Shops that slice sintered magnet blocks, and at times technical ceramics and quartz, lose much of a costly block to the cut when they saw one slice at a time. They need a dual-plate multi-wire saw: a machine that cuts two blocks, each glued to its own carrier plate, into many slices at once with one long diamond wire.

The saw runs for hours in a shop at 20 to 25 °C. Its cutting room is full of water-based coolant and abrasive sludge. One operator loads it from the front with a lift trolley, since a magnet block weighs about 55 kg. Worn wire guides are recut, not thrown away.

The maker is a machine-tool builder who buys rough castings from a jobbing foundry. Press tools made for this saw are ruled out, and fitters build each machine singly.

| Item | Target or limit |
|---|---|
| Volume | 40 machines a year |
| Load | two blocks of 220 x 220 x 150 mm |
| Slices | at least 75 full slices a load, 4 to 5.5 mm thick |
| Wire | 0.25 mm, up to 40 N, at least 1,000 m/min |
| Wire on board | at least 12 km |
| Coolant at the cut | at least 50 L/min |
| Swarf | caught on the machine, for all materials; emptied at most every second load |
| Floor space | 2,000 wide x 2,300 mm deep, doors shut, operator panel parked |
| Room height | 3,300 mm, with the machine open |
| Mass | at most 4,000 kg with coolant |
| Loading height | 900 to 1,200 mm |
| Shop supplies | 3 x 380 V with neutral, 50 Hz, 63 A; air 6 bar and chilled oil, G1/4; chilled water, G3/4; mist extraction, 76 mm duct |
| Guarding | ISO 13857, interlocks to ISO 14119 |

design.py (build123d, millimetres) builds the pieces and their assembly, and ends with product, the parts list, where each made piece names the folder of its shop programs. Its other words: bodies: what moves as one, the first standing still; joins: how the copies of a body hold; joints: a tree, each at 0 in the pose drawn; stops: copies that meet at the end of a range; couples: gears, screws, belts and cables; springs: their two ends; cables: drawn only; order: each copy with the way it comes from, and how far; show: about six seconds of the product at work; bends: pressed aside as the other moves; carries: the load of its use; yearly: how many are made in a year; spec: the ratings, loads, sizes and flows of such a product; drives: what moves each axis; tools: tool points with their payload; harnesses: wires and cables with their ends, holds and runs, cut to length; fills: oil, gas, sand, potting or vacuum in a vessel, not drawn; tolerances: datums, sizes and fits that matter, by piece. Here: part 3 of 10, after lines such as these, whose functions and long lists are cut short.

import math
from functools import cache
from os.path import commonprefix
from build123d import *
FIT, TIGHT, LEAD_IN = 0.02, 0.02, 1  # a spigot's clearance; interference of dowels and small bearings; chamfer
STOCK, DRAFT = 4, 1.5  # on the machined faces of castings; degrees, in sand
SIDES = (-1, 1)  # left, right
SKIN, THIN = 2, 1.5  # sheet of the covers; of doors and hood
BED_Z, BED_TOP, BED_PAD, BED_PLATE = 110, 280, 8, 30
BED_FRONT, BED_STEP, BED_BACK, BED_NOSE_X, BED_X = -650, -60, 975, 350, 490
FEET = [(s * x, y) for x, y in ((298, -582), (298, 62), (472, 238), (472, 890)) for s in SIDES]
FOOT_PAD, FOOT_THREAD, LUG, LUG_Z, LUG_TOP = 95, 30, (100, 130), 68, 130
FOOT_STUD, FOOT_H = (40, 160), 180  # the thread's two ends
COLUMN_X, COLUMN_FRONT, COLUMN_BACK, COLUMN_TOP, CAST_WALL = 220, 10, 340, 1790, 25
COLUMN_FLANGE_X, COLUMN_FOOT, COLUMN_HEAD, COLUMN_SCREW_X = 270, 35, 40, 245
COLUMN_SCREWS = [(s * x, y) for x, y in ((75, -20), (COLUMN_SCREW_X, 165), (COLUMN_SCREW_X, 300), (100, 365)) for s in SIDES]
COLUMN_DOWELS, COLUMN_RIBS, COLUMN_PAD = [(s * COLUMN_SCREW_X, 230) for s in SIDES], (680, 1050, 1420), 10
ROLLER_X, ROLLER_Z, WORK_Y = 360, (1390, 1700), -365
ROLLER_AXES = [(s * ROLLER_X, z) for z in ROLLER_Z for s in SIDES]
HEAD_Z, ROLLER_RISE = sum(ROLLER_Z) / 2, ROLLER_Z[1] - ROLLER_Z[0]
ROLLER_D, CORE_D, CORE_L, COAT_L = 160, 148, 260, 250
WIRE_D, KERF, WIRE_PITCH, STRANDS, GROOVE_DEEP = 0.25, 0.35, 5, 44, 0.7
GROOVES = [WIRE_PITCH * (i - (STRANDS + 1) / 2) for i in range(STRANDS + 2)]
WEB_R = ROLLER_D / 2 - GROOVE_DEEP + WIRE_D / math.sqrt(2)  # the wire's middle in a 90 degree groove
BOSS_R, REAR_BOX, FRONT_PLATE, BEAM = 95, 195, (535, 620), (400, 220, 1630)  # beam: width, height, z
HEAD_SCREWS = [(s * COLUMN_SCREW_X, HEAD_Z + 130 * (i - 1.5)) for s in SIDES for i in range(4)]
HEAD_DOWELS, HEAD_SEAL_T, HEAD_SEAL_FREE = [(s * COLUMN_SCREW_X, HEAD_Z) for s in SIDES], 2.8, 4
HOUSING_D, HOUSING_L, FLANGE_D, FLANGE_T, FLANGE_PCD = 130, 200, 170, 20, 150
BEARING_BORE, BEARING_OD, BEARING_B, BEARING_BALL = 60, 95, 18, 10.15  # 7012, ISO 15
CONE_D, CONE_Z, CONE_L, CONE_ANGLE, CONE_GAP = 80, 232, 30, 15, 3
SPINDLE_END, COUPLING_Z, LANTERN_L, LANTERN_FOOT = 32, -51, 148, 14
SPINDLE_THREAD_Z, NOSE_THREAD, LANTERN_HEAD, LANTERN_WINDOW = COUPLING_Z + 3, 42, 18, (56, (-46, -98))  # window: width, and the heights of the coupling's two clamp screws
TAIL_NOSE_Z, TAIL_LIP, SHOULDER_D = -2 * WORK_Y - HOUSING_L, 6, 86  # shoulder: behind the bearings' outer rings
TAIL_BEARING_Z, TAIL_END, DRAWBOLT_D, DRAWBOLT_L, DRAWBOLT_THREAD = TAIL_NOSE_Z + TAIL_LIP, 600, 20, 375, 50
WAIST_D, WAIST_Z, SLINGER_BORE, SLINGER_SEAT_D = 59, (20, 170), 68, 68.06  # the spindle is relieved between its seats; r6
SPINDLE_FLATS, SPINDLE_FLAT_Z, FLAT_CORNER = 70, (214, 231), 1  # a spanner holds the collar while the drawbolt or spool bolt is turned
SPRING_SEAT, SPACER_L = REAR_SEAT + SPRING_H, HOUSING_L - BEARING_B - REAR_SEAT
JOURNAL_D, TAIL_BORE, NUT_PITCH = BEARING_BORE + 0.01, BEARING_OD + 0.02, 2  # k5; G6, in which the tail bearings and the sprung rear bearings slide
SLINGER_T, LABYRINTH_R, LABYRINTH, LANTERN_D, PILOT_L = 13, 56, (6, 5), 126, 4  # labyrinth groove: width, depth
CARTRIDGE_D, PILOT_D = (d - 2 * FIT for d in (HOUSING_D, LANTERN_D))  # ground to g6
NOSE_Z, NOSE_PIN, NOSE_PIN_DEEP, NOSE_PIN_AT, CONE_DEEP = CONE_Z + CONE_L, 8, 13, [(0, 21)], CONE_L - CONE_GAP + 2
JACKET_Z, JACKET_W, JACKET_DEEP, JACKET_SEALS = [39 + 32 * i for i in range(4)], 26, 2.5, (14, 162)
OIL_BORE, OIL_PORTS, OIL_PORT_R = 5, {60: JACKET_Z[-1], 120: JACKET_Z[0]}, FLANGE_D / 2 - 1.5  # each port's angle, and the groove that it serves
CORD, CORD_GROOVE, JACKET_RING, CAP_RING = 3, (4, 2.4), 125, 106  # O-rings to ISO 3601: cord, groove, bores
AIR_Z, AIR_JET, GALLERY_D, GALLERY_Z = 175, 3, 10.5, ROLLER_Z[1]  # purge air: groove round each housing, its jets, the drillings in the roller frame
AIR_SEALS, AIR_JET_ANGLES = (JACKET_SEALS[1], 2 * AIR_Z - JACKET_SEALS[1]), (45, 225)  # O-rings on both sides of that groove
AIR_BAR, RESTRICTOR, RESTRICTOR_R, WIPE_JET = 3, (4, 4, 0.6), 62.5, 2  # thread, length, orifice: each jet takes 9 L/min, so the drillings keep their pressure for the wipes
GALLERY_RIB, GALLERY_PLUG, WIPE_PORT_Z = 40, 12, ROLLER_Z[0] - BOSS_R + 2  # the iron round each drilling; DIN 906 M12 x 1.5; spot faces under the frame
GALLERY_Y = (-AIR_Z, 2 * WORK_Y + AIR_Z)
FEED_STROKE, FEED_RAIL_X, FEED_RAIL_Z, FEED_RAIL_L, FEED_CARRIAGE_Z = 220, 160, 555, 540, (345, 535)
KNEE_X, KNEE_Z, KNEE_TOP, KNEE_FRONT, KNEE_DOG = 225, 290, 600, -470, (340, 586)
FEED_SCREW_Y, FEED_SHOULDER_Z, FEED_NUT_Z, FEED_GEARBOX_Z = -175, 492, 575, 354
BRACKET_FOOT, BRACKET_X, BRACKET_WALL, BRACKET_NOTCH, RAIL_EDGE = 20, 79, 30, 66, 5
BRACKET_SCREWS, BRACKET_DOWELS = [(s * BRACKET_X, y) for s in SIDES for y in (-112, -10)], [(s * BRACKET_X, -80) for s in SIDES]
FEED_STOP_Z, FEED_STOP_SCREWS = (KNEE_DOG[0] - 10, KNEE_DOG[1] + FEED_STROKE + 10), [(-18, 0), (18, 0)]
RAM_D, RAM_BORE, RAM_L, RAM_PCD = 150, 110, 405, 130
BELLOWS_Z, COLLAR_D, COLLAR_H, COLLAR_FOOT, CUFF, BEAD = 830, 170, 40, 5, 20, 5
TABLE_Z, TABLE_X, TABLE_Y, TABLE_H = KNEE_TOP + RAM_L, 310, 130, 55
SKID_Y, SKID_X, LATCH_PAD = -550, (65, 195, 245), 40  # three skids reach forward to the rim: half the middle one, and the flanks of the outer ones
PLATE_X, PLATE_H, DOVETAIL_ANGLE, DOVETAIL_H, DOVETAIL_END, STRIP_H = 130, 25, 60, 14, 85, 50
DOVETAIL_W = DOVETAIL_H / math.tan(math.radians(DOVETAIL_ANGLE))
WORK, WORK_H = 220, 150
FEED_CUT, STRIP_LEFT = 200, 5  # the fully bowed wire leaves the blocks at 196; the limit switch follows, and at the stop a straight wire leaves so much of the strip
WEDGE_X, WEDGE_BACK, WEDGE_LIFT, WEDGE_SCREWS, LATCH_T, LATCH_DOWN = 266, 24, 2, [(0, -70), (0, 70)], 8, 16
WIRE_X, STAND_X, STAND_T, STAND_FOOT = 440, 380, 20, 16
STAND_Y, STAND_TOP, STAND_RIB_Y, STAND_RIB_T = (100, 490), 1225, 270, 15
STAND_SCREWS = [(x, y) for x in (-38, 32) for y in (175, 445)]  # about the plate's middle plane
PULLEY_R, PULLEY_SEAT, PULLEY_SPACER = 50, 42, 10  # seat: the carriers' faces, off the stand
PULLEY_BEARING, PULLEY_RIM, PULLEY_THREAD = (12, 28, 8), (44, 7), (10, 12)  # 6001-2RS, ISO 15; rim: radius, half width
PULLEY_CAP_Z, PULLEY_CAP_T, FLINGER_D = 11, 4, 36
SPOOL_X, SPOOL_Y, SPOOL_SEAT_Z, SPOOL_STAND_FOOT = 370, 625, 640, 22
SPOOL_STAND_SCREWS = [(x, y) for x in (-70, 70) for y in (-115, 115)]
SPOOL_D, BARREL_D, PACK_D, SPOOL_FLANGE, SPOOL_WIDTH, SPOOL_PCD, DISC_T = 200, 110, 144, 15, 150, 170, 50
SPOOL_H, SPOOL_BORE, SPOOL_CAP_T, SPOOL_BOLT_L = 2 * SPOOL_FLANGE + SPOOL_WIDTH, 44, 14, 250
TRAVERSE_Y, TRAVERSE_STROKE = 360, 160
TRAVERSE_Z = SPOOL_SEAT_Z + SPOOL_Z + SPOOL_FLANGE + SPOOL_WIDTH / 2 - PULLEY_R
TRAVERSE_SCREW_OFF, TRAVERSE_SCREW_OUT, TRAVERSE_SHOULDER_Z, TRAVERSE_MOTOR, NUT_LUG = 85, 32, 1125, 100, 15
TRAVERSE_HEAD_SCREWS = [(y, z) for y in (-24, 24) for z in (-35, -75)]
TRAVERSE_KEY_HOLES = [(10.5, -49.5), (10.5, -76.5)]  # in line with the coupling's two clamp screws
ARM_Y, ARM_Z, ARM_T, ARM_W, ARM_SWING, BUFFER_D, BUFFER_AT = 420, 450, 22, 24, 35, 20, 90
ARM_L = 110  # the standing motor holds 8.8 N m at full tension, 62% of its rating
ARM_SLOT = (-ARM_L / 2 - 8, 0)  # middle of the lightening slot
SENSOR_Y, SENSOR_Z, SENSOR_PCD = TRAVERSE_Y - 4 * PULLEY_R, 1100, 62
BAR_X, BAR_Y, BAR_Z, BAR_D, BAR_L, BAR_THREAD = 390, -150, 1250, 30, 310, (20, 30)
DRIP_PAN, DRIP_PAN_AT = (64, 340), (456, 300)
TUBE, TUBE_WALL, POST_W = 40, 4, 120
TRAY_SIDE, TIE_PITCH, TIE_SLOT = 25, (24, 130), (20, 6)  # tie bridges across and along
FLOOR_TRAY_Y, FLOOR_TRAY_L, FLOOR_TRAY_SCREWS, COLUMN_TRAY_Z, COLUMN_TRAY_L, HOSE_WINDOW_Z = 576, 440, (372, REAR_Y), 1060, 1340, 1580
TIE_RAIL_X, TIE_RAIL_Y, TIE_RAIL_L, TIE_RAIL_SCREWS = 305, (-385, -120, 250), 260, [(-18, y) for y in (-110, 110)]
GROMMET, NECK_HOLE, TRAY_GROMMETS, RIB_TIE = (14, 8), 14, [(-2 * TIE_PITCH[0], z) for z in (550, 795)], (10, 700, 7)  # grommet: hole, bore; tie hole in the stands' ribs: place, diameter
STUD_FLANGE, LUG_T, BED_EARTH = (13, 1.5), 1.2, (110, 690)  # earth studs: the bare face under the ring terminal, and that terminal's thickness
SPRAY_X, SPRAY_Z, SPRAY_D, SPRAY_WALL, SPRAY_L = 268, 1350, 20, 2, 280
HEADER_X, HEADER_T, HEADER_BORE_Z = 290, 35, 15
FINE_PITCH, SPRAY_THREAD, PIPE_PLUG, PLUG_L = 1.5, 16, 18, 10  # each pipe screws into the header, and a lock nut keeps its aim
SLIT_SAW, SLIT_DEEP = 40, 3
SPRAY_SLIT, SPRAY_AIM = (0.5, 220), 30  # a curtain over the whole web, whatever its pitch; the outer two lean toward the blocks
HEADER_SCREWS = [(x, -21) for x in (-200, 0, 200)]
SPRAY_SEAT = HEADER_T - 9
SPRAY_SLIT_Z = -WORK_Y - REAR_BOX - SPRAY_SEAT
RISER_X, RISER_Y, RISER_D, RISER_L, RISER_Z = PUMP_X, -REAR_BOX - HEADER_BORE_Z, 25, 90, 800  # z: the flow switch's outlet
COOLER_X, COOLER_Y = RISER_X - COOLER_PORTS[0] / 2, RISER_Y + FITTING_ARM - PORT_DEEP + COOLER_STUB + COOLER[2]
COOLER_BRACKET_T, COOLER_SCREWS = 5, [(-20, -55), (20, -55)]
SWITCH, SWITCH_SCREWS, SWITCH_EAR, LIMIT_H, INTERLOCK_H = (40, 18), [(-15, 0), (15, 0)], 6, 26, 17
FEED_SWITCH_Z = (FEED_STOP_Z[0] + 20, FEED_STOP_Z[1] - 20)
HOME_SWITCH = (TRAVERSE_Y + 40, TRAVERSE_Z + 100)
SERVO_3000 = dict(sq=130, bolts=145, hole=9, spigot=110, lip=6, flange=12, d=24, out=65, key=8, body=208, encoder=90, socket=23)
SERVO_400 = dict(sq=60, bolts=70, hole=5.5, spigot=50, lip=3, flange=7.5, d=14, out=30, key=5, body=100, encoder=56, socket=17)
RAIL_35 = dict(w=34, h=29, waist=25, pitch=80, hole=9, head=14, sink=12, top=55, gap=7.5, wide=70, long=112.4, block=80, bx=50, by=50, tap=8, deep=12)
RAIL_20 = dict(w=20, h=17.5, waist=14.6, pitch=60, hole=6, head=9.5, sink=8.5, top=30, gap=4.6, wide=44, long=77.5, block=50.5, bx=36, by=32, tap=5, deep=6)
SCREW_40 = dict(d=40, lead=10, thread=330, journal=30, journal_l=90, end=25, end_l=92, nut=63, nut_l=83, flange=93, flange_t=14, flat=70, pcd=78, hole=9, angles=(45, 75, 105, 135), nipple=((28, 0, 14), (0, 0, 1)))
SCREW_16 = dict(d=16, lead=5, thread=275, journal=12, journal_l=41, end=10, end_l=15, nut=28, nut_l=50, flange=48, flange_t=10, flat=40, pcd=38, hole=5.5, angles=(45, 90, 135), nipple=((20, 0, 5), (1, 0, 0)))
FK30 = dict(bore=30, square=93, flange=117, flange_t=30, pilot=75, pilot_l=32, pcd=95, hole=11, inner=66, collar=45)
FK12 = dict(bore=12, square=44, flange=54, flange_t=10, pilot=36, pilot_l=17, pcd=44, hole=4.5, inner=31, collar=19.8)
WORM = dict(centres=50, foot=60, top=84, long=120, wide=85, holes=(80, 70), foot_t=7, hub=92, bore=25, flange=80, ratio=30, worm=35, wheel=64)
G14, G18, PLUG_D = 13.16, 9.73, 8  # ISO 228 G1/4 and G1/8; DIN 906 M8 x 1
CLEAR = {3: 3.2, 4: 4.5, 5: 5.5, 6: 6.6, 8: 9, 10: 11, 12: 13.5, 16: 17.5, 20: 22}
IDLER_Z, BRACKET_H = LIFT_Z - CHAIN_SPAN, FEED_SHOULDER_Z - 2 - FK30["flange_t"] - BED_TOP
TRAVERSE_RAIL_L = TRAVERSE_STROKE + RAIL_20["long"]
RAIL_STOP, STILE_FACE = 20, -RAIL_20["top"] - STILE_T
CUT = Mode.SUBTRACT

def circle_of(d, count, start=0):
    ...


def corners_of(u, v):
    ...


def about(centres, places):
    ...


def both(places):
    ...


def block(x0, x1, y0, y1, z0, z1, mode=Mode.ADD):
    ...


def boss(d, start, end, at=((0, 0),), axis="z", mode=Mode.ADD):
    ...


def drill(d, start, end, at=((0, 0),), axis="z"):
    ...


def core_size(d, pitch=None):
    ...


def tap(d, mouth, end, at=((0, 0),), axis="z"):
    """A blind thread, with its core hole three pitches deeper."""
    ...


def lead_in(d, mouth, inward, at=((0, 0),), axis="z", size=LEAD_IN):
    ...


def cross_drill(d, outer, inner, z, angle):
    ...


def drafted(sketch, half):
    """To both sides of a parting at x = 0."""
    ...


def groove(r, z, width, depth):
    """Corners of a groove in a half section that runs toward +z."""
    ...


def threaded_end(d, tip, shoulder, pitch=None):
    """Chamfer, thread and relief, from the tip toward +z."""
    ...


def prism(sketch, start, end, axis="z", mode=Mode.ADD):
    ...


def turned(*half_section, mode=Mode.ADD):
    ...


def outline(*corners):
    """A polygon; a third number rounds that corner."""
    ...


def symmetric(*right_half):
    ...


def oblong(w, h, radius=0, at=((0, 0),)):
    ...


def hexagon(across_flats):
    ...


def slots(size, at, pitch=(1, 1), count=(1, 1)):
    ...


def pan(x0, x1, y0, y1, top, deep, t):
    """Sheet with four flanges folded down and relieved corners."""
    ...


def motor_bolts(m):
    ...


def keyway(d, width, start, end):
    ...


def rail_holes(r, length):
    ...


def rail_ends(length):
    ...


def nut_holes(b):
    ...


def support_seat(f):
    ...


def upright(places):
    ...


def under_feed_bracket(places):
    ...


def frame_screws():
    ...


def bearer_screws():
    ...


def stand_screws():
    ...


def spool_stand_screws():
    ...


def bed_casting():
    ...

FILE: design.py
def make_bed():
    with BuildPart() as bed:
        add(bed_casting())
        drill(FOOT_THREAD, LUG_Z, LUG_TOP, FEET)
        tap(16, BED_TOP, BED_TOP - 34, COLUMN_SCREWS)
        tap(12, BED_TOP, BED_TOP - 28, stand_screws() + spool_stand_screws())
        tap(10, BED_TOP, BED_TOP - 24, under_feed_bracket(BRACKET_SCREWS) + frame_screws() + about([(COOLER_X, COOLER_Y)], COOLER_SCREWS))
        drill(12, BED_TOP - 26, BED_TOP, COLUMN_DOWELS)
        drill(8, BED_TOP - 18, BED_TOP, under_feed_bracket(BRACKET_DOWELS))
        drill(10, BED_FRONT, BED_FRONT + CAST_WALL, bearer_screws(), "y")
        tap(6, BED_TOP - BED_PAD, BED_TOP - BED_PAD - 14, about([(TIE_RAIL_X, y) for y in TIE_RAIL_Y], TIE_RAIL_SCREWS) + [BED_EARTH])
    return bed.part


def foot_wells():
    return [(x + math.copysign(15, x), y) for x, y in FEET]


def make_foot():
    r = FOOT_THREAD / 2
    with BuildPart() as foot:
        turned((0, 0), (FOOT_PAD / 2, 0, 4), (FOOT_PAD / 2, 17, 5), (22, 21), (r, 28), (r, FOOT_STUD[1] - 2.5), (r - 2.5, FOOT_STUD[1]), (r - 2.5, FOOT_H - 1), (r - 3.5, FOOT_H), (0, FOOT_H))
        prism(oblong(FOOT_PAD, FOOT_PAD) - oblong(19, 19), FOOT_STUD[1], FOOT_H, mode=CUT)  # square for the spanner
    return foot.part


def feed_rail_screws():
    return both([(FEED_RAIL_X, FEED_RAIL_Z + z) for z in rail_holes(RAIL_35, FEED_RAIL_L)])


def column_casting():
    deep, mid, foot = COLUMN_BACK - COLUMN_FRONT, [(0, (COLUMN_FRONT + COLUMN_BACK) / 2)], BED_TOP + COLUMN_FOOT
    floors, edge = (BED_TOP + 10, *COLUMN_RIBS, COLUMN_TOP - 10), -FEED_RAIL_X - RAIL_35["w"] / 2
    with BuildPart() as column:
        prism(oblong(2 * COLUMN_X, deep, 15, mid), BED_TOP, COLUMN_TOP)
        prism(outline(*symmetric((110, -45, 10), (110, 30), (COLUMN_FLANGE_X, 30, 10), (COLUMN_FLANGE_X, 390, 20))), BED_TOP, foot)
        prism(oblong(2 * COLUMN_FLANGE_X, 440, 15, [(0, HEAD_Z)]), 0, COLUMN_HEAD, "y")
        prism(oblong(50, FEED_RAIL_L, 0, both([(FEED_RAIL_X, FEED_RAIL_Z)])), 0, COLUMN_FRONT, "y")
        prism(oblong(8, FEED_RAIL_L - 10, 0, [(edge - 4, FEED_RAIL_Z)]), -RAIL_EDGE, 0, "y")  # reference edge of the left rail
        prism(oblong(70, 22, 0, [(0, z) for z in FEED_STOP_Z + FEED_SWITCH_Z]), 0, COLUMN_FRONT, "y")
        boss(40, COLUMN_BACK, COLUMN_BACK + COLUMN_PAD, [(0, z) for z in COLUMN_RIBS], "y")  # pads for the cable trays
        boss(30, foot, BED_TOP + TUBE, [(0, FLOOR_TRAY_SCREWS[0])])
        for z0, z1 in zip(floors, floors[1:]):  # rooms between the cross ribs, each with a core window
            prism(oblong(2 * (COLUMN_X - CAST_WALL), deep - 2 * CAST_WALL, 15, mid), z0 + 10, z1 - 10, mode=CUT)
            prism(oblong(220, 200, 50, [(0, (z0 + z1) / 2)]), COLUMN_BACK - CAST_WALL, COLUMN_BACK, "y", CUT)
        prism(oblong(260, 160, 50, mid), BED_TOP, COLUMN_TOP, mode=CUT)
        drill(50, -COLUMN_X, COLUMN_X, [(mid[0][1], HEAD_Z)], "x")  # for the lifting bar, and later an oil hose
        drill(50, 0, COLUMN_HEAD, [(0, GALLERY_Z)], "y")  # for the air hose
    return column.part


def make_column():
    with BuildPart() as column:
        add(column_casting())
        drill(CLEAR[16], BED_TOP, BED_TOP + COLUMN_FOOT, COLUMN_SCREWS)
        drill(12, BED_TOP, BED_TOP + COLUMN_FOOT, COLUMN_DOWELS)
        drill(CLEAR[16], 0, COLUMN_HEAD, HEAD_SCREWS, "y")
        drill(12, 0, COLUMN_HEAD, HEAD_DOWELS, "y")
        tap(8, 0, 22, feed_rail_screws() + about([(0, z) for z in FEED_STOP_Z], FEED_STOP_SCREWS), "y")
        tap(4, 0, 10, about([(0, z) for z in FEED_SWITCH_Z], SWITCH_SCREWS), "y")
        drill(NECK_HOLE, 0, COLUMN_FRONT + CAST_WALL, [(0, z) for z in FEED_SWITCH_Z], "y")
        tap(6, COLUMN_BACK + COLUMN_PAD, COLUMN_BACK - 4, [(0, z) for z in COLUMN_RIBS], "y")
        tap(6, BED_TOP + TUBE, BED_TOP + TUBE - 14, [(0, FLOOR_TRAY_SCREWS[0])])
    return column.part


# ======== Feed

def feed_carriage_screws():
    return about(both([(FEED_RAIL_X, z) for z in FEED_CARRIAGE_Z]), corners_of(RAIL_35["by"], RAIL_35["bx"]))


def knee_casting():
    back = -RAIL_35["top"]
    with BuildPart() as knee:
        prism(outline((back, KNEE_Z), (back, KNEE_TOP), (KNEE_FRONT, KNEE_TOP), (KNEE_FRONT, KNEE_TOP - 60, 20), (back - 60, KNEE_Z, 20)), -KNEE_X, KNEE_X, "x")
        prism(outline(*symmetric((KNEE_X - 20, KNEE_Z), (KNEE_X - 20, KNEE_TOP - CAST_WALL, 8))), KNEE_FRONT, back - CAST_WALL, "y", CUT)
        for s in SIDES:  # ribs beside the ram
            prism(outline((back, KNEE_TOP), (KNEE_FRONT, KNEE_TOP), (KNEE_FRONT, KNEE_TOP - 45, 10), (back, KNEE_TOP - 110)), s * 92, s * 110, "x")
        block(-20, 20, back, -LIMIT_H - 3, *KNEE_DOG)  # runs over the limit switches and between the stops
        boss(125, FEED_NUT_Z - 30, KNEE_TOP, [(0, FEED_SCREW_Y)])
        boss(RAM_BORE - FIT, KNEE_TOP, KNEE_TOP + PILOT_L, [(0, WORK_Y)])
        drill(70, KNEE_TOP - CAST_WALL, KNEE_TOP + PILOT_L, [(0, WORK_Y)])  # vents the ram
        drill(50, FEED_NUT_Z - 30, KNEE_TOP, [(0, FEED_SCREW_Y)])
        drill(50, -KNEE_X, KNEE_X, [(-220, 460)], "x")  # sling
    return knee.part


def make_knee():
    back, screw = -RAIL_35["top"], [(0, FEED_SCREW_Y)]
    with BuildPart() as knee:
        add(knee_casting())
        drill(SCREW_40["flange"] + 3, FEED_NUT_Z, KNEE_TOP, screw)
        drill(SCREW_40["nut"] + 1, KNEE_Z, KNEE_TOP, screw)  # the nut finds its place on the screw
        drill(8, FEED_NUT_Z - 30, FEED_NUT_Z, about(screw, nut_holes(SCREW_40)))
        drill(CLEAR[10], KNEE_TOP - CAST_WALL, KNEE_TOP, about([(0, WORK_Y)], circle_of(RAM_PCD, 6)))
        drill(CLEAR[8], back - CAST_WALL, back, feed_carriage_screws(), "y")
    return knee.part


def feed_bracket_casting():
    """With its stock; the mould parts at x = 0."""
    face, pad, top, gearbox = -WORM["foot"] - 3, STOCK - WORM["foot"], BRACKET_H + STOCK, FEED_GEARBOX_Z - BED_TOP
    back, shelf, foot = face - BRACKET_WALL + 5, BRACKET_H - BRACKET_WALL, BRACKET_FOOT + STOCK
    with BuildPart() as bracket:
        drafted(outline((-130, -STOCK - 1), (10, -STOCK - 1), (10, foot, 6), (-130, foot, 6)), 92)
        drafted(outline((pad, 10), (pad, gearbox + 46), (face, gearbox + 56), (face, shelf, 8), (57, shelf, 6), (57, top), (back, top, 12), (back, 10)), 62)
        drafted(outline((back + 5, 10), (back + 5, shelf + 20), (-124, 10)), 10)  # rib
    return bracket.part


def bracket_notch():
    """The gearbox passes it on its way up the screw."""
    return symmetric((BRACKET_NOTCH, 30), (BRACKET_NOTCH, -WORM["foot"] - 1, 6))


def make_feed_bracket():
    leg = -WORM["foot"]
    with BuildPart() as bracket:
        add(feed_bracket_casting())
        block(-100, 100, -140, 70, 0, BRACKET_H, Mode.INTERSECT)
        prism(outline(*bracket_notch()), 0, BRACKET_FOOT + STOCK + 2, mode=CUT)
        block(-BRACKET_NOTCH, BRACKET_NOTCH, leg, 0, BRACKET_FOOT + STOCK, BRACKET_H - BRACKET_WALL - 12, CUT)
        drill(FK30["pilot"], BRACKET_H - BRACKET_WALL, BRACKET_H)
        lead_in(FK30["pilot"], BRACKET_H, -1)
        drill(10, BRACKET_H - BRACKET_WALL, BRACKET_H, circle_of(FK30["pcd"], 4, 45))
        tap(8, leg, leg - 16, about([(0, FEED_GEARBOX_Z - BED_TOP)], corners_of(*WORM["holes"])), "y")
        drill(CLEAR[10], 0, BRACKET_FOOT, BRACKET_SCREWS)
        drill(20, BRACKET_FOOT, BRACKET_FOOT + STOCK, BRACKET_SCREWS)
        drill(8, 0, BRACKET_FOOT + STOCK, BRACKET_DOWELS)
    return bracket.part


def make_feed_stop():
    with BuildPart() as stop:
        prism(oblong(60, 20, 2), 0, 45)
        drill(CLEAR[8], 0, 45, FEED_STOP_SCREWS)
        drill(14, 35, 45, FEED_STOP_SCREWS)
    return stop.part


def make_ram():
    with BuildPart() as ram:
        boss(RAM_D, 0, RAM_L)
        drill(RAM_BORE, 0, RAM_L)
        chamfer(ram.edges().filter_by(GeomType.CIRCLE), 1)
        tap(10, 0, 24, circle_of(RAM_PCD, 6))
        tap(10, RAM_L, RAM_L - 24, circle_of(RAM_PCD, 6))
    return ram.part


def table_casting():
    (middle, inner, outer), front, under = SKID_X, STOCK - WORK / 2, CUFF + STOCK
    with BuildPart() as table:
        prism(outline(*symmetric((TABLE_X, front), (TABLE_X, TABLE_Y, 10))), under, TABLE_H + DOVETAIL_H)
        boss(COLLAR_D + 2 * STOCK, -PILOT_L, under)
        prism(oblong(LATCH_PAD, STOCK, 0, both([(PLATE_X, front - STOCK / 2)])), under, TABLE_H + DOVETAIL_H)
        for x0, x1 in ((-outer, -inner), (-middle, middle), (inner, outer)):  # a loaded plate is pushed from a lift trolley over these skids into its seat
            prism(outline((x0, front), (x0, SKID_Y, 15), (x1, SKID_Y, 15), (x1, front)), under, TABLE_H + STOCK)
    return table.part


def table_seat(s):
    """Section of the room for one work plate and its wedge, between the fixed dovetail and the shoulder that backs the wedge."""
    inner = PLATE_X - WORK / 2
    return [(s * x, z) for x, z in ((inner - DOVETAIL_W, TABLE_H), (WEDGE_X + WEDGE_BACK, TABLE_H), (WEDGE_X + WEDGE_BACK, TABLE_H + DOVETAIL_H), (inner, TABLE_H + DOVETAIL_H))]


def table_neck():
    """Half section of what is turned away round the ram's pilot and the bellows' cuff with its bead."""
    pilot, r = (RAM_BORE - FIT) / 2, COLLAR_D / 2
    return [(pilot, -PILOT_L), (pilot, 0), (r + 0.8, 0), (r + 0.8, BEAD - 0.5), (r, BEAD - 0.5), (r, CUFF), (r + 2 * STOCK, CUFF), (r + 2 * STOCK, -PILOT_L)]


def make_table():
    with BuildPart() as table:
        add(table_casting())
        turned(*table_neck(), mode=CUT)
        for s in SIDES:
            prism(outline(*table_seat(s)), -WORK / 2, DOVETAIL_END, "y", CUT)
        block(-TABLE_X, TABLE_X, DOVETAIL_END, WORK / 2, TABLE_H, TABLE_H + DOVETAIL_H, CUT)  # run-out before the end stop
        block(-TABLE_X, TABLE_X, SKID_Y, STOCK - WORK / 2, TABLE_H, TABLE_H + DOVETAIL_H, CUT)  # the skids are level with the seats
        drill(CLEAR[10], 0, TABLE_H, circle_of(RAM_PCD, 6))
        drill(18, TABLE_H - 12, TABLE_H, circle_of(RAM_PCD, 6))
        drill(12, CUFF, TABLE_H, about(both([(WEDGE_X, 0)]), WEDGE_SCREWS))  # they also take eye bolts
        tap(10, -WORK / 2, 20 - WORK / 2, both([(PLATE_X, TABLE_H - LATCH_DOWN)]), "y")
    return table.part


def make_work_plate():
    land = 2
    toe = WORK / 2 + DOVETAIL_W * (1 - land / DOVETAIL_H)
    with BuildPart() as plate:
        prism(outline(*symmetric((toe, 0), (toe, land), (WORK / 2, DOVETAIL_H), (WORK / 2, PLATE_H))), -WORK / 2, WORK / 2, "y")
        for s in SIDES:  # for eye bolts and a draw handle
            tap(10, s * WORK / 2, s * (WORK / 2 - 18), both([(70, PLATE_H / 2)]), "y")
    return plate.part


def make_wedge():
    nose = PLATE_X + WORK / 2 - WEDGE_X
    with BuildPart() as wedge:  # it hangs clear of the seat, and is drawn down between the plate's bevel and the table's shoulder
        prism(outline((nose, DOVETAIL_H), (nose + DOVETAIL_W * (1 - WEDGE_LIFT / DOVETAIL_H), WEDGE_LIFT), (WEDGE_BACK, WEDGE_LIFT), (WEDGE_BACK, DOVETAIL_H)), -100, 100, "y")
        drill(CLEAR[12], 0, DOVETAIL_H, WEDGE_SCREWS)
    return wedge.part


def make_plate_latch():
    with BuildPart() as latch:  # turned up, it holds the work plate against the end stop
        prism(oblong(24, 46, 6, [(0, 11)]), 0, LATCH_T)
        drill(CLEAR[10], 0, LATCH_T)
    return latch.part


def kerfs():
    return oblong(2 * WORK, KERF, 0, [(0, y) for y in GROOVES[1:-1]])


def make_sacrificial_strip():
    with BuildPart() as strip:
        prism(oblong(WORK, WORK), 0, STRIP_H)
        prism(kerfs(), STRIP_LEFT, STRIP_H, mode=CUT)
    return strip.part


def make_work_block():
    with BuildPart() as work:
        prism(oblong(WORK, WORK), 0, WORK_H)
        prism(kerfs(), 0, WORK_H, mode=CUT)
    return work.part


# ======== Cutting head

def round_the_rollers(radius):
    return oblong(2 * (ROLLER_X + radius), ROLLER_RISE + 2 * radius, radius, [(0, HEAD_Z)])


def roller_frame_casting():
    near, far, beam = -FRONT_PLATE[0], -FRONT_PLATE[1], [(0, BEAM[2])]
    with BuildPart() as frame:
        prism(round_the_rollers(BOSS_R), near - GALLERY_RIB, near, "y")  # front plate, arched over the work
        prism(oblong(510, 400, 40, [(0, ROLLER_Z[0] - 110)]), far, near, "y", CUT)
        boss(2 * BOSS_R - 10, far, near, ROLLER_AXES, "y")
        prism(round_the_rollers(BOSS_R), -REAR_BOX, 0, "y")
        prism(oblong(*BEAM[:2], 40, beam), near, -REAR_BOX, "y")
        prism(oblong(60, 110, 25, both([(BAR_X, BAR_Z + 25)])), BAR_Y + 5, BAR_Y + 60, "y")  # lugs for the guide bars
        boss(46, BAR_Y, BAR_Y + 5, both([(BAR_X, BAR_Z)]), "y")
        prism(oblong(440, 450, 25, [(0, HEAD_Z)]) - oblong(40, 100, 0, [(0, GALLERY_Z + 25)]), CAST_WALL - REAR_BOX, 0, "y", CUT)  # with a rib for the air inlet
        prism(oblong(160, 125, 25, both([(ROLLER_X - 8, HEAD_Z)])), CAST_WALL - REAR_BOX, 0, "y", CUT)
        prism(oblong(BEAM[0] - 2 * CAST_WALL, BEAM[1] - 2 * CAST_WALL, 20, beam), near, 0, "y", CUT)
        prism(oblong(GALLERY_RIB, GALLERY_RIB, 0, [(0, GALLERY_Z)]), near, 0, "y")  # ribs that carry the air drillings
        prism(oblong(2 * ROLLER_X, GALLERY_RIB, 0, [(0, GALLERY_Z)]), -REAR_BOX, GALLERY_RIB - REAR_BOX, "y")
        prism(oblong(GALLERY_RIB, ROLLER_RISE, 0, both([(ROLLER_X, HEAD_Z)])), -REAR_BOX, GALLERY_RIB - REAR_BOX, "y")
        drill(HOUSING_D - 2 * STOCK, far, 0, ROLLER_AXES, "y")
    return frame.part


def gallery_mouths():
    """Where the air drillings are plugged: places, the level of the plugs' tops, axis and side."""
    sides = [([(y, GALLERY_Z) for y in GALLERY_Y], s * (ROLLER_X + BOSS_R - 1), "x", s) for s in SIDES]
    return sides + [(both([(ROLLER_X, y) for y in GALLERY_Y]), ROLLER_Z[1] + BOSS_R - 1, "z", 1)]


def wipe_ports():
    return both([(ROLLER_X, GALLERY_Y[0])])


def head_seal_band():
    return round_the_rollers(BOSS_R) - round_the_rollers(FLANGE_D / 2 + 2)

def make_roller_frame():
    far, top, inlet = -FRONT_PLATE[1], ROLLER_Z[1] + BOSS_R, [(0, GALLERY_Z)]
    with BuildPart() as frame:
        add(roller_frame_casting())
        prism(head_seal_band(), -HEAD_SEAL_T, 0, "y", CUT)
        drill(HOUSING_D, far, 0, ROLLER_AXES, "y")
        for mouth, inward in ((0, -1), (far, 1)):
            lead_in(HOUSING_D, mouth, inward, ROLLER_AXES, "y", 2)
            tap(10, mouth, mouth + 25 * inward, about(ROLLER_AXES, circle_of(FLANGE_PCD, 4)), "y")
        tap(16, 0, -34, HEAD_SCREWS, "y")
        drill(12, -22, 0, HEAD_DOWELS, "y")
        tap(20, BAR_Y, BAR_Y + 34, both([(BAR_X, BAR_Z)]), "y")
        tap(6, -REAR_BOX, 13 - REAR_BOX, about([(0, SPRAY_Z)], HEADER_SCREWS), "y")
        tap(16, top, top - 30, both([(COLUMN_SCREW_X, -110)]) + [(0, GALLERY_Y[1])])  # for eye bolts
        # Purge air: along the beam's rib, across from both sides through the upper bores, down to the lower ones, and out to the air wipes.
        # Where a drilling breaks into a bore its edge is rounded, as the housings' O-rings pass over it.
        drill(core_size(G18), GALLERY_Y[1], 0, inlet, "y")
        tap(G18, 0, -8, inlet, "y")
        for (places, level, axis, s), end in zip(gallery_mouths(), (0, 0, ROLLER_Z[0])):
            drill(GALLERY_D, end, level, places, axis)
            drill(GALLERY_PLUG, level - 12 * s, level + s, places, axis)
        drill(22, ROLLER_Z[0] - BOSS_R, WIPE_PORT_Z, wipe_ports())
        drill(G18, WIPE_PORT_Z, WIPE_PORT_Z + 8, wipe_ports())
        drill(core_size(G18), WIPE_PORT_Z, ROLLER_Z[0], wipe_ports())
    return frame.part


def make_head_seal():
    with BuildPart() as seal:  # at its free thickness: the splash wall squeezes it by 30%
        prism(head_seal_band(), -HEAD_SEAL_T, HEAD_SEAL_FREE - HEAD_SEAL_T, "y")
    return seal.part


def cone_r(depth):
    return CONE_D / 2 - depth * math.tan(math.radians(CONE_ANGLE))


def spindle_nose(bore, shoulder=HOUSING_L):
    """From the journal over the slinger's larger seat, each with its grinding relief, then over the collar and the cone to the bore."""
    collar, seat = HOUSING_L + SLINGER_T, SLINGER_SEAT_D / 2
    return [*groove(JOURNAL_D / 2, shoulder - 1.5, 3, 0.4)[:3], (seat - 0.5, shoulder), (seat, shoulder + 0.5), *groove(seat, collar - 1.5, 3, 0.4)[:3],
            (CONE_D / 2 - 0.5, collar), (CONE_D / 2, collar + 0.5), (CONE_D / 2, CONE_Z), (cone_r(CONE_L), NOSE_Z), (bore / 2, NOSE_Z)]


def housing_nose(bore, r=CARTRIDGE_D / 2):
    """From the outside over the labyrinth groove to the bearing's seat."""
    (inner, outer), floor = (LABYRINTH_R + s * LABYRINTH[0] / 2 for s in SIDES), HOUSING_L - LABYRINTH[1]
    return [(r, HOUSING_L - 3), (r - 1, HOUSING_L), (outer, HOUSING_L), (outer, floor), (inner, floor), (inner, HOUSING_L), (bore / 2 + 0.5, HOUSING_L), (bore / 2, HOUSING_L - 0.5)]


def housing_foot():
    """From the front bearing's shoulder over the rear seat, the lantern's pilot and the flange to the outside."""
    seat, front, rear, end, pilot = TAIL_BORE / 2, HOUSING_L - BEARING_B, SPRING_SEAT, -FLANGE_T - PILOT_L, PILOT_D / 2
    return [(BEARING_OD / 2, front), (SHOULDER_D / 2, front), (SHOULDER_D / 2, rear), (seat, rear), (seat, end + LEAD_IN), (seat + LEAD_IN, end), (pilot - 0.5, end), (pilot, end + 0.5), (pilot, -FLANGE_T),
            (FLANGE_D / 2, -FLANGE_T), (FLANGE_D / 2, 0), (CARTRIDGE_D / 2, 0)]


def air_groove():
    """Between the grooves of its two O-rings."""
    r = CARTRIDGE_D / 2
    return [*groove(r, AIR_SEALS[0], *CORD_GROOVE), *groove(r, AIR_Z, 8, 2), *groove(r, AIR_SEALS[1], *CORD_GROOVE)]


def air_jets(z, nose):
    """From the air groove at z through the restrictors' threads to the labyrinth."""
    thread, length, _ = RESTRICTOR
    for angle in AIR_JET_ANGLES:
        cross_drill(core_size(thread), HOUSING_D / 2, LABYRINTH_R - 2, z, angle)
        cross_drill(thread, HOUSING_D / 2, RESTRICTOR_R - length - 0.5, z, angle)
    drill(AIR_JET, z, nose, circle_of(2 * LABYRINTH_R, 2, AIR_JET_ANGLES[0]))


def spanner_flats(start, end):
    prism(oblong(20, abs(end - start), FLAT_CORNER, both([(SPINDLE_FLATS / 2 + 10, (start + end) / 2)])), -CONE_D / 2, CONE_D / 2, "y", CUT)


def at_tail(section):
    return [(r, -2 * WORK_Y - z) for r, z in section]


def jacket_gaps():
    """Side and height of the flats by which the oil passes from groove to groove."""
    return [(SIDES[i % 2], (a + b) / 2) for i, (a, b) in enumerate(zip(JACKET_Z, JACKET_Z[1:]))]


def make_drive_housing():
    r, end = CARTRIDGE_D / 2, -FLANGE_T - PILOT_L
    jacket = [corner for z in JACKET_Z for corner in groove(r, z, JACKET_W, JACKET_DEEP)]
    with BuildPart() as housing:
        turned(*housing_foot(), *groove(r, JACKET_SEALS[0], *CORD_GROOVE), *jacket, *air_groove(), *housing_nose(BEARING_OD))
        for s, z in jacket_gaps():
            block(-r, r, s * (r - JACKET_DEEP + 0.5), s * HOUSING_D, z - JACKET_W / 2, z + JACKET_W / 2, CUT)
        drill(CLEAR[10], -FLANGE_T, 0, circle_of(FLANGE_PCD, 4))
        air_jets(AIR_Z, HOUSING_L)
        for angle, z in OIL_PORTS.items():
            drill(OIL_BORE, end, z + 4, circle_of(2 * LABYRINTH_R, 1, angle))
            drill(core_size(PLUG_D, 1), end, end + 12, circle_of(2 * LABYRINTH_R, 1, angle))
            drill(PLUG_D, end, end + 9, circle_of(2 * LABYRINTH_R, 1, angle))  # for the taper plug
            cross_drill(OIL_BORE + 0.5, r, LABYRINTH_R - 3, z, angle)
            for d, floor in ((18, OIL_PORT_R), (G18, OIL_PORT_R - 8), (core_size(G18), OIL_PORT_R - 11), (OIL_BORE + 0.5, LABYRINTH_R - 3)):
                cross_drill(d, FLANGE_D / 2, floor, -FLANGE_T / 2, angle)
    return housing.part


def make_spool_housing():
    r = HOUSING_D / 2 - 0.5
    with BuildPart() as housing:  # behind the air wipes, and roofed by its slinger and the spool's disc
        turned(*housing_foot(), (CARTRIDGE_D / 2, 30), (r, 32), *housing_nose(BEARING_OD, r))
        drill(CLEAR[10], -FLANGE_T, 0, circle_of(FLANGE_PCD, 4))
    return housing.part


def make_slinger():
    bore, rim, tip = SLINGER_BORE / 2, HOUSING_D / 2 - 1, 1 - LABYRINTH[1]
    inner, outer = LABYRINTH_R - LABYRINTH[0] / 2 + 0.3, LABYRINTH_R + LABYRINTH[0] / 2 - 0.5  # the air leaves by the wider gap
    with BuildPart() as slinger:
        turned((bore, 1), (inner, 1), (inner, tip), (outer, tip), (outer, 1), (rim, 1), (rim, SLINGER_T - 1), (rim - 1, SLINGER_T), (bore + LEAD_IN, SLINGER_T), (bore, SLINGER_T - LEAD_IN))
    return slinger.part


def make_drive_spindle():
    end, r = COUPLING_Z - 31, (SPINDLE_END - FIT) / 2
    with BuildPart() as spindle:
        turned((0, end), (r - LEAD_IN, end), (r, end + LEAD_IN), (r, SPINDLE_THREAD_Z, 2), *threaded_end(BEARING_BORE, SPINDLE_THREAD_Z, -FLANGE_T, NUT_PITCH),
               (BEARING_BORE / 2, -FLANGE_T), (BEARING_BORE / 2, WAIST_Z[0]),  # js4: the front bearing passes over this seat
               *[(WAIST_D / 2, z) for z in WAIST_Z], (JOURNAL_D / 2, WAIST_Z[1]), *spindle_nose(0))
        spanner_flats(*SPINDLE_FLAT_Z)
        tap(DRAWBOLT_D, NOSE_Z, NOSE_Z - NOSE_THREAD)
        drill(NOSE_PIN, NOSE_Z - NOSE_PIN_DEEP, NOSE_Z, NOSE_PIN_AT)
    return spindle.part


def lantern_window():
    wide, (upper, lower) = LANTERN_WINDOW
    return Rot(0, 0, 90) * slots((upper - lower + wide, wide), [((upper + lower) / 2, 0)])


def make_lantern():
    m, rim, waist = SERVO_3000, FLANGE_D / 2, LANTERN_D / 2
    bore, head = m["spigot"] / 2, LANTERN_HEAD - LANTERN_L
    with BuildPart() as lantern:
        turned((bore, LEAD_IN - LANTERN_L), (bore + LEAD_IN, -LANTERN_L), (rim, -LANTERN_L), (rim, head), (waist, head), (waist, -LANTERN_FOOT), (rim, -LANTERN_FOOT), (rim, 0),
               (waist + 0.5, 0), (waist, -0.5), (waist, -PILOT_L - 0.5), (bore, -PILOT_L - 0.5))
        prism(oblong(2 * FLANGE_D, 2 * FLANGE_D) - oblong(m["sq"], m["sq"]), -LANTERN_L, head, mode=CUT)  # flats, past which the key reaches the flange's screws
        prism(lantern_window(), -rim, rim, "y", CUT)  # windows to the coupling's screws
        drill(CLEAR[10], -LANTERN_FOOT, 0, circle_of(FLANGE_PCD, 4))
        drill(8, -LANTERN_L, head, motor_bolts(m))
    return lantern.part


def make_tail_housing():
    seat, end, lip = FRONT_PLATE[1], FRONT_PLATE[1] + FLANGE_T, TAIL_BEARING_Z - 1
    with BuildPart() as housing:  # the bearings float as the roller warms; the lip takes them and the spindle along when the housing is drawn
        turned(*at_tail(air_groove() + housing_nose(SHOULDER_D)), (SHOULDER_D / 2, lip), (TAIL_BORE / 2, lip), (TAIL_BORE / 2, end - LEAD_IN), (TAIL_BORE / 2 + LEAD_IN, end),
               (FLANGE_D / 2, end), (FLANGE_D / 2, seat), (CARTRIDGE_D / 2, seat))
        air_jets(-GALLERY_Y[1], TAIL_NOSE_Z)
        drill(CLEAR[10], seat, end, circle_of(FLANGE_PCD, 4))
        drill(10, seat, end, circle_of(FLANGE_PCD, 2, 45))  # jacking threads
    return housing.part


def make_tail_spindle():
    bore, end, shoulder = DRAWBOLT_D + 1, -2 * WORK_Y - TAIL_END, HOUSING_L - TAIL_LIP - 2 * BEARING_B
    with BuildPart() as spindle:
        turned(*at_tail([(bore / 2, end), *threaded_end(BEARING_BORE, end, shoulder, NUT_PITCH), (JOURNAL_D / 2, shoulder), *spindle_nose(bore, HOUSING_L - TAIL_LIP)]))
        spanner_flats(*[-2 * WORK_Y - z for z in SPINDLE_FLAT_Z])
    return spindle.part


def make_tail_cap():
    pilot, (inner, outer) = BEARING_OD / 2 - 0.1, ((CAP_RING + CORD + s * CORD_GROOVE[0]) / 2 for s in SIDES)
    with BuildPart() as cap:
        turned((0, -3), (pilot - LEAD_IN, -3), (pilot, LEAD_IN - 3), (pilot, 0), (inner, 0), (inner, CORD_GROOVE[1]), (outer, CORD_GROOVE[1]), (outer, 0),
               (FLANGE_D / 2, 0), (FLANGE_D / 2, LANTERN_FOOT - 2), (FLANGE_D / 2 - 2, LANTERN_FOOT), (0, LANTERN_FOOT))
        drill(CLEAR[10], 0, LANTERN_FOOT, circle_of(FLANGE_PCD, 4))
    return cap.part


def make_drawbolt(length=DRAWBOLT_L):
    with BuildPart() as bolt:
        boss(DRAWBOLT_D, -length, 0)
        chamfer(bolt.edges().sort_by(Axis.Z)[0], 1.5)
        boss(40, 0, 4)
        prism(hexagon(30), 4, 17)
    return bolt.part


def make_roller_core():
    end, floor = CORE_L / 2, CORE_L / 2 - CONE_DEEP
    half = [(CORE_D / 2, end - 1), (CORE_D / 2 - 1, end), (cone_r(CONE_GAP), end), (cone_r(CONE_GAP + CONE_DEEP), floor), (12, floor)]
    with BuildPart() as core:  # it may be turned end for end
        turned(*half, *[(r, -z) for r, z in reversed(half)])
        for s in SIDES:
            drill(NOSE_PIN + 0.2, s * floor, s * (floor - 8), NOSE_PIN_AT)
    return core.part


def make_roller_coat():
    r = ROLLER_D / 2
    vees = [p for z in GROOVES for p in ((r, z - GROOVE_DEEP), (r - GROOVE_DEEP, z), (r, z + GROOVE_DEEP))]
    with BuildPart() as coat:
        turned((CORE_D / 2, -COAT_L / 2), (r, -COAT_L / 2), *vees, (r, COAT_L / 2), (CORE_D / 2, COAT_L / 2))
    return coat.part


def make_wire_web():
    with BuildPart() as turn:
        with BuildSketch(Plane.XZ), Locations((ROLLER_X + WEB_R, 0)):
            RegularPolygon(WIRE_D / 2, 6)
        sweep(path=oblong(2 * (ROLLER_X + WEB_R), ROLLER_RISE + 2 * WEB_R, WEB_R).wire())
    with BuildPart() as web:
        with Locations(*[(0, 0, z) for z in GROOVES[1:-1]]):
            add(turn.part)
    return web.part


def spray_ports():
    """Beside the blocks, and in the gap between them."""
    return [(s * SPRAY_X, 0) for s in (*SIDES, 0)]


def make_spray_header():
    bore = [(0, HEADER_BORE_Z)]
    with BuildPart() as header:
        block(-HEADER_X, HEADER_X, -30, 15, 0, HEADER_T)
        drill(core_size(PIPE_PLUG, FINE_PITCH), -HEADER_X, HEADER_X, bore, "x")
        for s in SIDES:  # with both plugs out it can be brushed through
            drill(PIPE_PLUG, s * HEADER_X, s * (HEADER_X - PLUG_L - 1), bore, "x")
        drill(core_size(SPRAY_D, FINE_PITCH), HEADER_BORE_Z - 10, HEADER_T, spray_ports())
        drill(SPRAY_D, SPRAY_SEAT - 0.5, HEADER_T, spray_ports())
        drill(19, -30, 0, [(RISER_X, HEADER_BORE_Z)], "y")
        drill(RISER_D + 0.2, -30, -15, [(RISER_X, HEADER_BORE_Z)], "y")
        drill(CLEAR[6], 0, HEADER_T, HEADER_SCREWS)
    return header.part


def make_spray_pipe():
    wide, long = SPRAY_SLIT
    with BuildPart() as pipe:
        boss(SPRAY_D, 0, SPRAY_L)
        drill(SPRAY_D - 2 * SPRAY_WALL, 0, SPRAY_L)
        drill(core_size(PIPE_PLUG, FINE_PITCH), SPRAY_L - PLUG_L - 5, SPRAY_L)
        drill(PIPE_PLUG, SPRAY_L - PLUG_L - 1, SPRAY_L)
        prism(Rot(0, 0, 90) * slots((long + SLIT_SAW, SLIT_SAW), [(SPRAY_SLIT_Z, (SPRAY_D + SLIT_SAW) / 2 - SLIT_DEEP)]), -wide / 2, wide / 2, "x", CUT)
    return pipe.part


# ======== Winding units

def spool_stand_casting():
    seat = SPOOL_SEAT_Z - BED_TOP
    with BuildPart() as stand:
        prism(oblong(206, 260, 10), 0, SPOOL_STAND_FOOT + 2)
        prism(oblong(206, 206, 20), 0, seat + 30)
        prism(oblong(178, 178, 12), 0, seat - STOCK, mode=CUT)
        prism(oblong(110, 250, 30, [(0, 160)]), -110, 110, "x", CUT)  # windows for plugs, air and a sling
        drill(HOUSING_D - 2 * STOCK, 0, seat + 30)
    return stand.part


def make_spool_stand():
    seat = SPOOL_SEAT_Z - BED_TOP
    with BuildPart() as stand:
        add(spool_stand_casting())
        drill(FLANGE_D + 2, seat - STOCK, seat)
        drill(HOUSING_D, seat, seat + 30)
        drill(10, seat, seat + 30, circle_of(FLANGE_PCD, 4))
        drill(CLEAR[12], 0, SPOOL_STAND_FOOT, SPOOL_STAND_SCREWS)
        drill(20, SPOOL_STAND_FOOT, SPOOL_STAND_FOOT + 2, SPOOL_STAND_SCREWS)
    return stand.part


def make_spool_disc():
    with BuildPart() as disc:
        turned((cone_r(CONE_GAP), 0), (55, 0), (60, DISC_T - 16), (SPOOL_D / 2, DISC_T - 16), (SPOOL_D / 2, DISC_T), (35, DISC_T), (31, DISC_T + 10),
               (CLEAR[20] / 2, DISC_T + 10), (CLEAR[20] / 2, CONE_DEEP), (cone_r(CONE_GAP + CONE_DEEP), CONE_DEEP))
        drill(NOSE_PIN + 0.2, CONE_DEEP, CONE_DEEP + 8, NOSE_PIN_AT)
        drill(10, 0, DISC_T, circle_of(SPOOL_PCD, 2))
    return disc.part


def make_spool():
    rim, barrel, upper = SPOOL_D / 2, BARREL_D / 2, SPOOL_H - SPOOL_FLANGE
    with BuildPart() as spool:
        turned((35, 0), (rim, 0), (rim, SPOOL_FLANGE, 2), (barrel, SPOOL_FLANGE), (barrel, upper), (rim, upper, 2), (rim, SPOOL_H), (SPOOL_BORE / 2, SPOOL_H), (SPOOL_BORE / 2, SPOOL_FLANGE), (29, SPOOL_FLANGE))
        drill(10.2, 0, 10, circle_of(SPOOL_PCD, 2))  # for the driving pins
    return spool.part


def make_spool_cap():
    spigot = SPOOL_BORE / 2 - 0.03
    with BuildPart() as cap:
        turned((CLEAR[20] / 2, -10), (spigot - 2, -10), (spigot, -6), (spigot, 0), (55, 0), (55, 6), (30, SPOOL_CAP_T), (CLEAR[20] / 2, SPOOL_CAP_T))
    return cap.part


def make_spool_bolt():
    return make_drawbolt(SPOOL_BOLT_L)


def arm_buffers():
    """Where the arm's flanks meet their rubber stops, about its pivot."""
    spot = Vector(-BUFFER_AT, (ARM_W + BUFFER_D) / 2).rotate(Axis.Z, -ARM_SWING)
    return [(spot.X, s * spot.Y) for s in SIDES]


def make_stand_plate():
    pivot, half = [(ARM_Y, ARM_Z)], STAND_T / 2
    with BuildPart() as plate:
        block(-half, half, *STAND_Y, BED_TOP + STAND_FOOT, STAND_TOP)
        prism(oblong(90, 480, 40, [(185, 760)]), -half, half, "x", CUT)
        drill(SERVO_3000["spigot"], -half, half, pivot, "x")
        drill(8, -half, half, about(pivot, motor_bolts(SERVO_3000)), "x")
        drill(6, -half, half, about(pivot, arm_buffers()) + [(TRAVERSE_Y, TRAVERSE_Z + z) for z in rail_ends(TRAVERSE_RAIL_L)], "x")
        drill(5, -half, half, [(TRAVERSE_Y, TRAVERSE_Z + z) for z in rail_holes(RAIL_20, TRAVERSE_RAIL_L)] + about([(SENSOR_Y, SENSOR_Z)], circle_of(SENSOR_PCD, 4, 45)), "x")
        drill(4, -half, half, about([HOME_SWITCH], upright(SWITCH_SCREWS)), "x")
        drill(NECK_HOLE, -half, half, [HOME_SWITCH, (SENSOR_Y, SENSOR_Z)], "x")
        drill(CLEAR[6], -half, half, [(TRAVERSE_Y + TRAVERSE_SCREW_OFF + y, TRAVERSE_SHOULDER_Z - z) for y, z in TRAVERSE_HEAD_SCREWS], "x")
    return plate.part


def make_stand_foot():
    with BuildPart() as foot:
        prism(oblong(105, 320, 8, [(-4, 310)]), -STAND_FOOT / 2, STAND_FOOT / 2)
        drill(CLEAR[12], -STAND_FOOT, STAND_FOOT, STAND_SCREWS)
    return foot.part


def make_stand_rib():
    with BuildPart() as rib:
        prism(outline((0, 0), (45, 0), (45, 300), (15, 850), (0, 850)), -STAND_RIB_T / 2, STAND_RIB_T / 2, "y")
        drill(RIB_TIE[2], -STAND_RIB_T / 2, STAND_RIB_T / 2, [RIB_TIE[:2]], "y")
    return rib.part


def make_tension_arm():
    with BuildPart() as arm:
        prism(slots((ARM_L + ARM_W, ARM_W), [(-ARM_L / 2, 0)]), 0, ARM_T)
        boss(52, 0, ARM_T)
        prism(oblong(40, ARM_W, 2, [(20, 0)]), 0, ARM_T)
        fillet([edge for edge in arm.edges().filter_by(Axis.Z) if 20 < abs(edge.center().X) < 25], 7)
        prism(slots((ARM_L - 55, 14), [ARM_SLOT]), 0, ARM_T, mode=CUT)  # lightened
        drill(SERVO_3000["d"], 0, ARM_T)
        keyway(SERVO_3000["d"], SERVO_3000["key"], 0, ARM_T)
        block(0, 40, -1, 1, 0, ARM_T, CUT)  # clamping slit
        drill(CLEAR[6], 0, ARM_W, [(32, ARM_T / 2)], "y")
        drill(6, -ARM_W, 0, [(32, ARM_T / 2)], "y")
        drill(10, 0, ARM_T, [(-ARM_L, 0)])
    return arm.part


def make_traverse_slide():
    x, z = TRAVERSE_SCREW_OFF, TRAVERSE_SCREW_OUT - RAIL_20["top"]
    thick = PULLEY_SEAT - RAIL_20["top"]
    with BuildPart() as slide:
        prism(outline((-25, 0), (x - 28, 0, 7), (x - 28, z - 21, 3), (x + 28, z - 21, 3), (x + 28, z + 21, 3), (x - 28, z + 21, 3), (x - 28, thick, 7), (-25, thick)), -25, 25, "y")
        for s in SIDES:
            block(x - 36, x + 28, s * NUT_LUG, s * 25, z - 21, z + 21, CUT)
        drill(SCREW_16["nut"] + 0.5, -NUT_LUG, NUT_LUG, [(x, z)], "y")
        drill(5, -NUT_LUG, NUT_LUG, about([(x, z)], upright(nut_holes(SCREW_16))), "y")
        drill(CLEAR[5], 0, thick, corners_of(RAIL_20["by"], RAIL_20["bx"]))
        drill(10, 0, thick)
    return slide.part


def make_traverse_head():
    seat, half = support_seat(FK12), TRAVERSE_SCREW_OUT
    with BuildPart() as head:
        prism(oblong(2 * half, 2 * half, 2), -TRAVERSE_MOTOR, seat)
        drill(FK12["pilot"], -TRAVERSE_MOTOR, seat)
        drill(SERVO_400["spigot"], -TRAVERSE_MOTOR, 4 - TRAVERSE_MOTOR)
        drill(12, 0, half, TRAVERSE_KEY_HOLES, "x")
        tap(4, seat, seat - 12, circle_of(FK12["pcd"], 4, 45))
        tap(5, -TRAVERSE_MOTOR, 12 - TRAVERSE_MOTOR, motor_bolts(SERVO_400))
        tap(6, -half, 12 - half, TRAVERSE_HEAD_SCREWS, "x")
    return head.part


def make_rail_stop():
    with BuildPart() as stop:
        prism(oblong(RAIL_STOP, 30, 2), 0, 25)
        drill(CLEAR[6], 0, 25)
        drill(11, 18, 25)
    return stop.part


def make_pulley_hub():
    seat, wide, (rim, half) = (PULLEY_BEARING[1] - TIGHT) / 2, PULLEY_BEARING[2], PULLEY_RIM
    web, mouth = [(19, 2, 2), (rim - 4, 2, 2), (rim - 4, half), (rim, half)], PULLEY_CAP_Z + PULLEY_CAP_T
    with BuildPart() as hub:  # an N7 seat for two bearings, between a shoulder and a groove to DIN 472
        turned((12.5, -10), (19, -10), *[(r, -z, *more) for r, z, *more in web], *reversed(web), (19, mouth + 0.5), (seat + 0.5, mouth + 0.5), (seat, mouth),
               *reversed(groove(seat, wide + 0.65, 1.3, seat - 14.7)), (seat, -wide), (12.5, -wide))
        drill(12, -2, 2, circle_of(59, 6))
    return hub.part


def make_pulley_tyre():
    (rim, half), outer = PULLEY_RIM, PULLEY_R + 3
    with BuildPart() as tyre:
        turned((rim, -half), (outer, -half), (outer, -3.2), (outer - 3.2, 0), (outer, 3.2), (outer, half), (rim, half))
    return tyre.part


def make_shoulder_pin(d, length, thread, thread_l, head, key, short=0):
    """Pulley pin and hinge pin; the shoulder ends so far short of the carrier's face at z = 0."""
    with BuildPart() as pin:
        turned((0, -thread_l), *threaded_end(thread, -thread_l, short), (d / 2, short), (d / 2, length), (head / 2, length), (head / 2, length + 1), (0, length + 1))
        prism(hexagon(key), length + 1, length + 5)
    return pin.part


def make_pulley_pin():
    return make_shoulder_pin(PULLEY_BEARING[0] - 0.01, PULLEY_SPACER + 2 * PULLEY_BEARING[2], *PULLEY_THREAD, 16, 13, 0.3)  # g6; its head clamps the inner rings


def make_pulley_spacer():
    with BuildPart() as spacer:  # its two collars make a labyrinth with the hub's face and bore
        boss(17, 0, PULLEY_SPACER)
        boss(FLINGER_D, PULLEY_SPACER / 2, PULLEY_SPACER - 2.5)
        boss(24.4, PULLEY_SPACER / 2, PULLEY_SPACER - 0.5)
        drill(12.1, 0, PULLEY_SPACER)
    return spacer.part


def make_pulley_cap():
    with BuildPart() as cap:
        boss(PULLEY_BEARING[1] + 0.2, 0, PULLEY_CAP_T)  # ISO 6194: the rubber rim is over size
        drill(PULLEY_BEARING[1] - 3, 0, PULLEY_CAP_T - 1.5)
    return cap.part


def make_drip_pan():
    w, long = DRIP_PAN
    with BuildPart() as drip:  # under the winding pulleys; its corners are welded shut
        pan(-w / 2, w / 2, -long / 2, long / 2, 0, TRAY_SIDE, SKIN)
    return drip.part
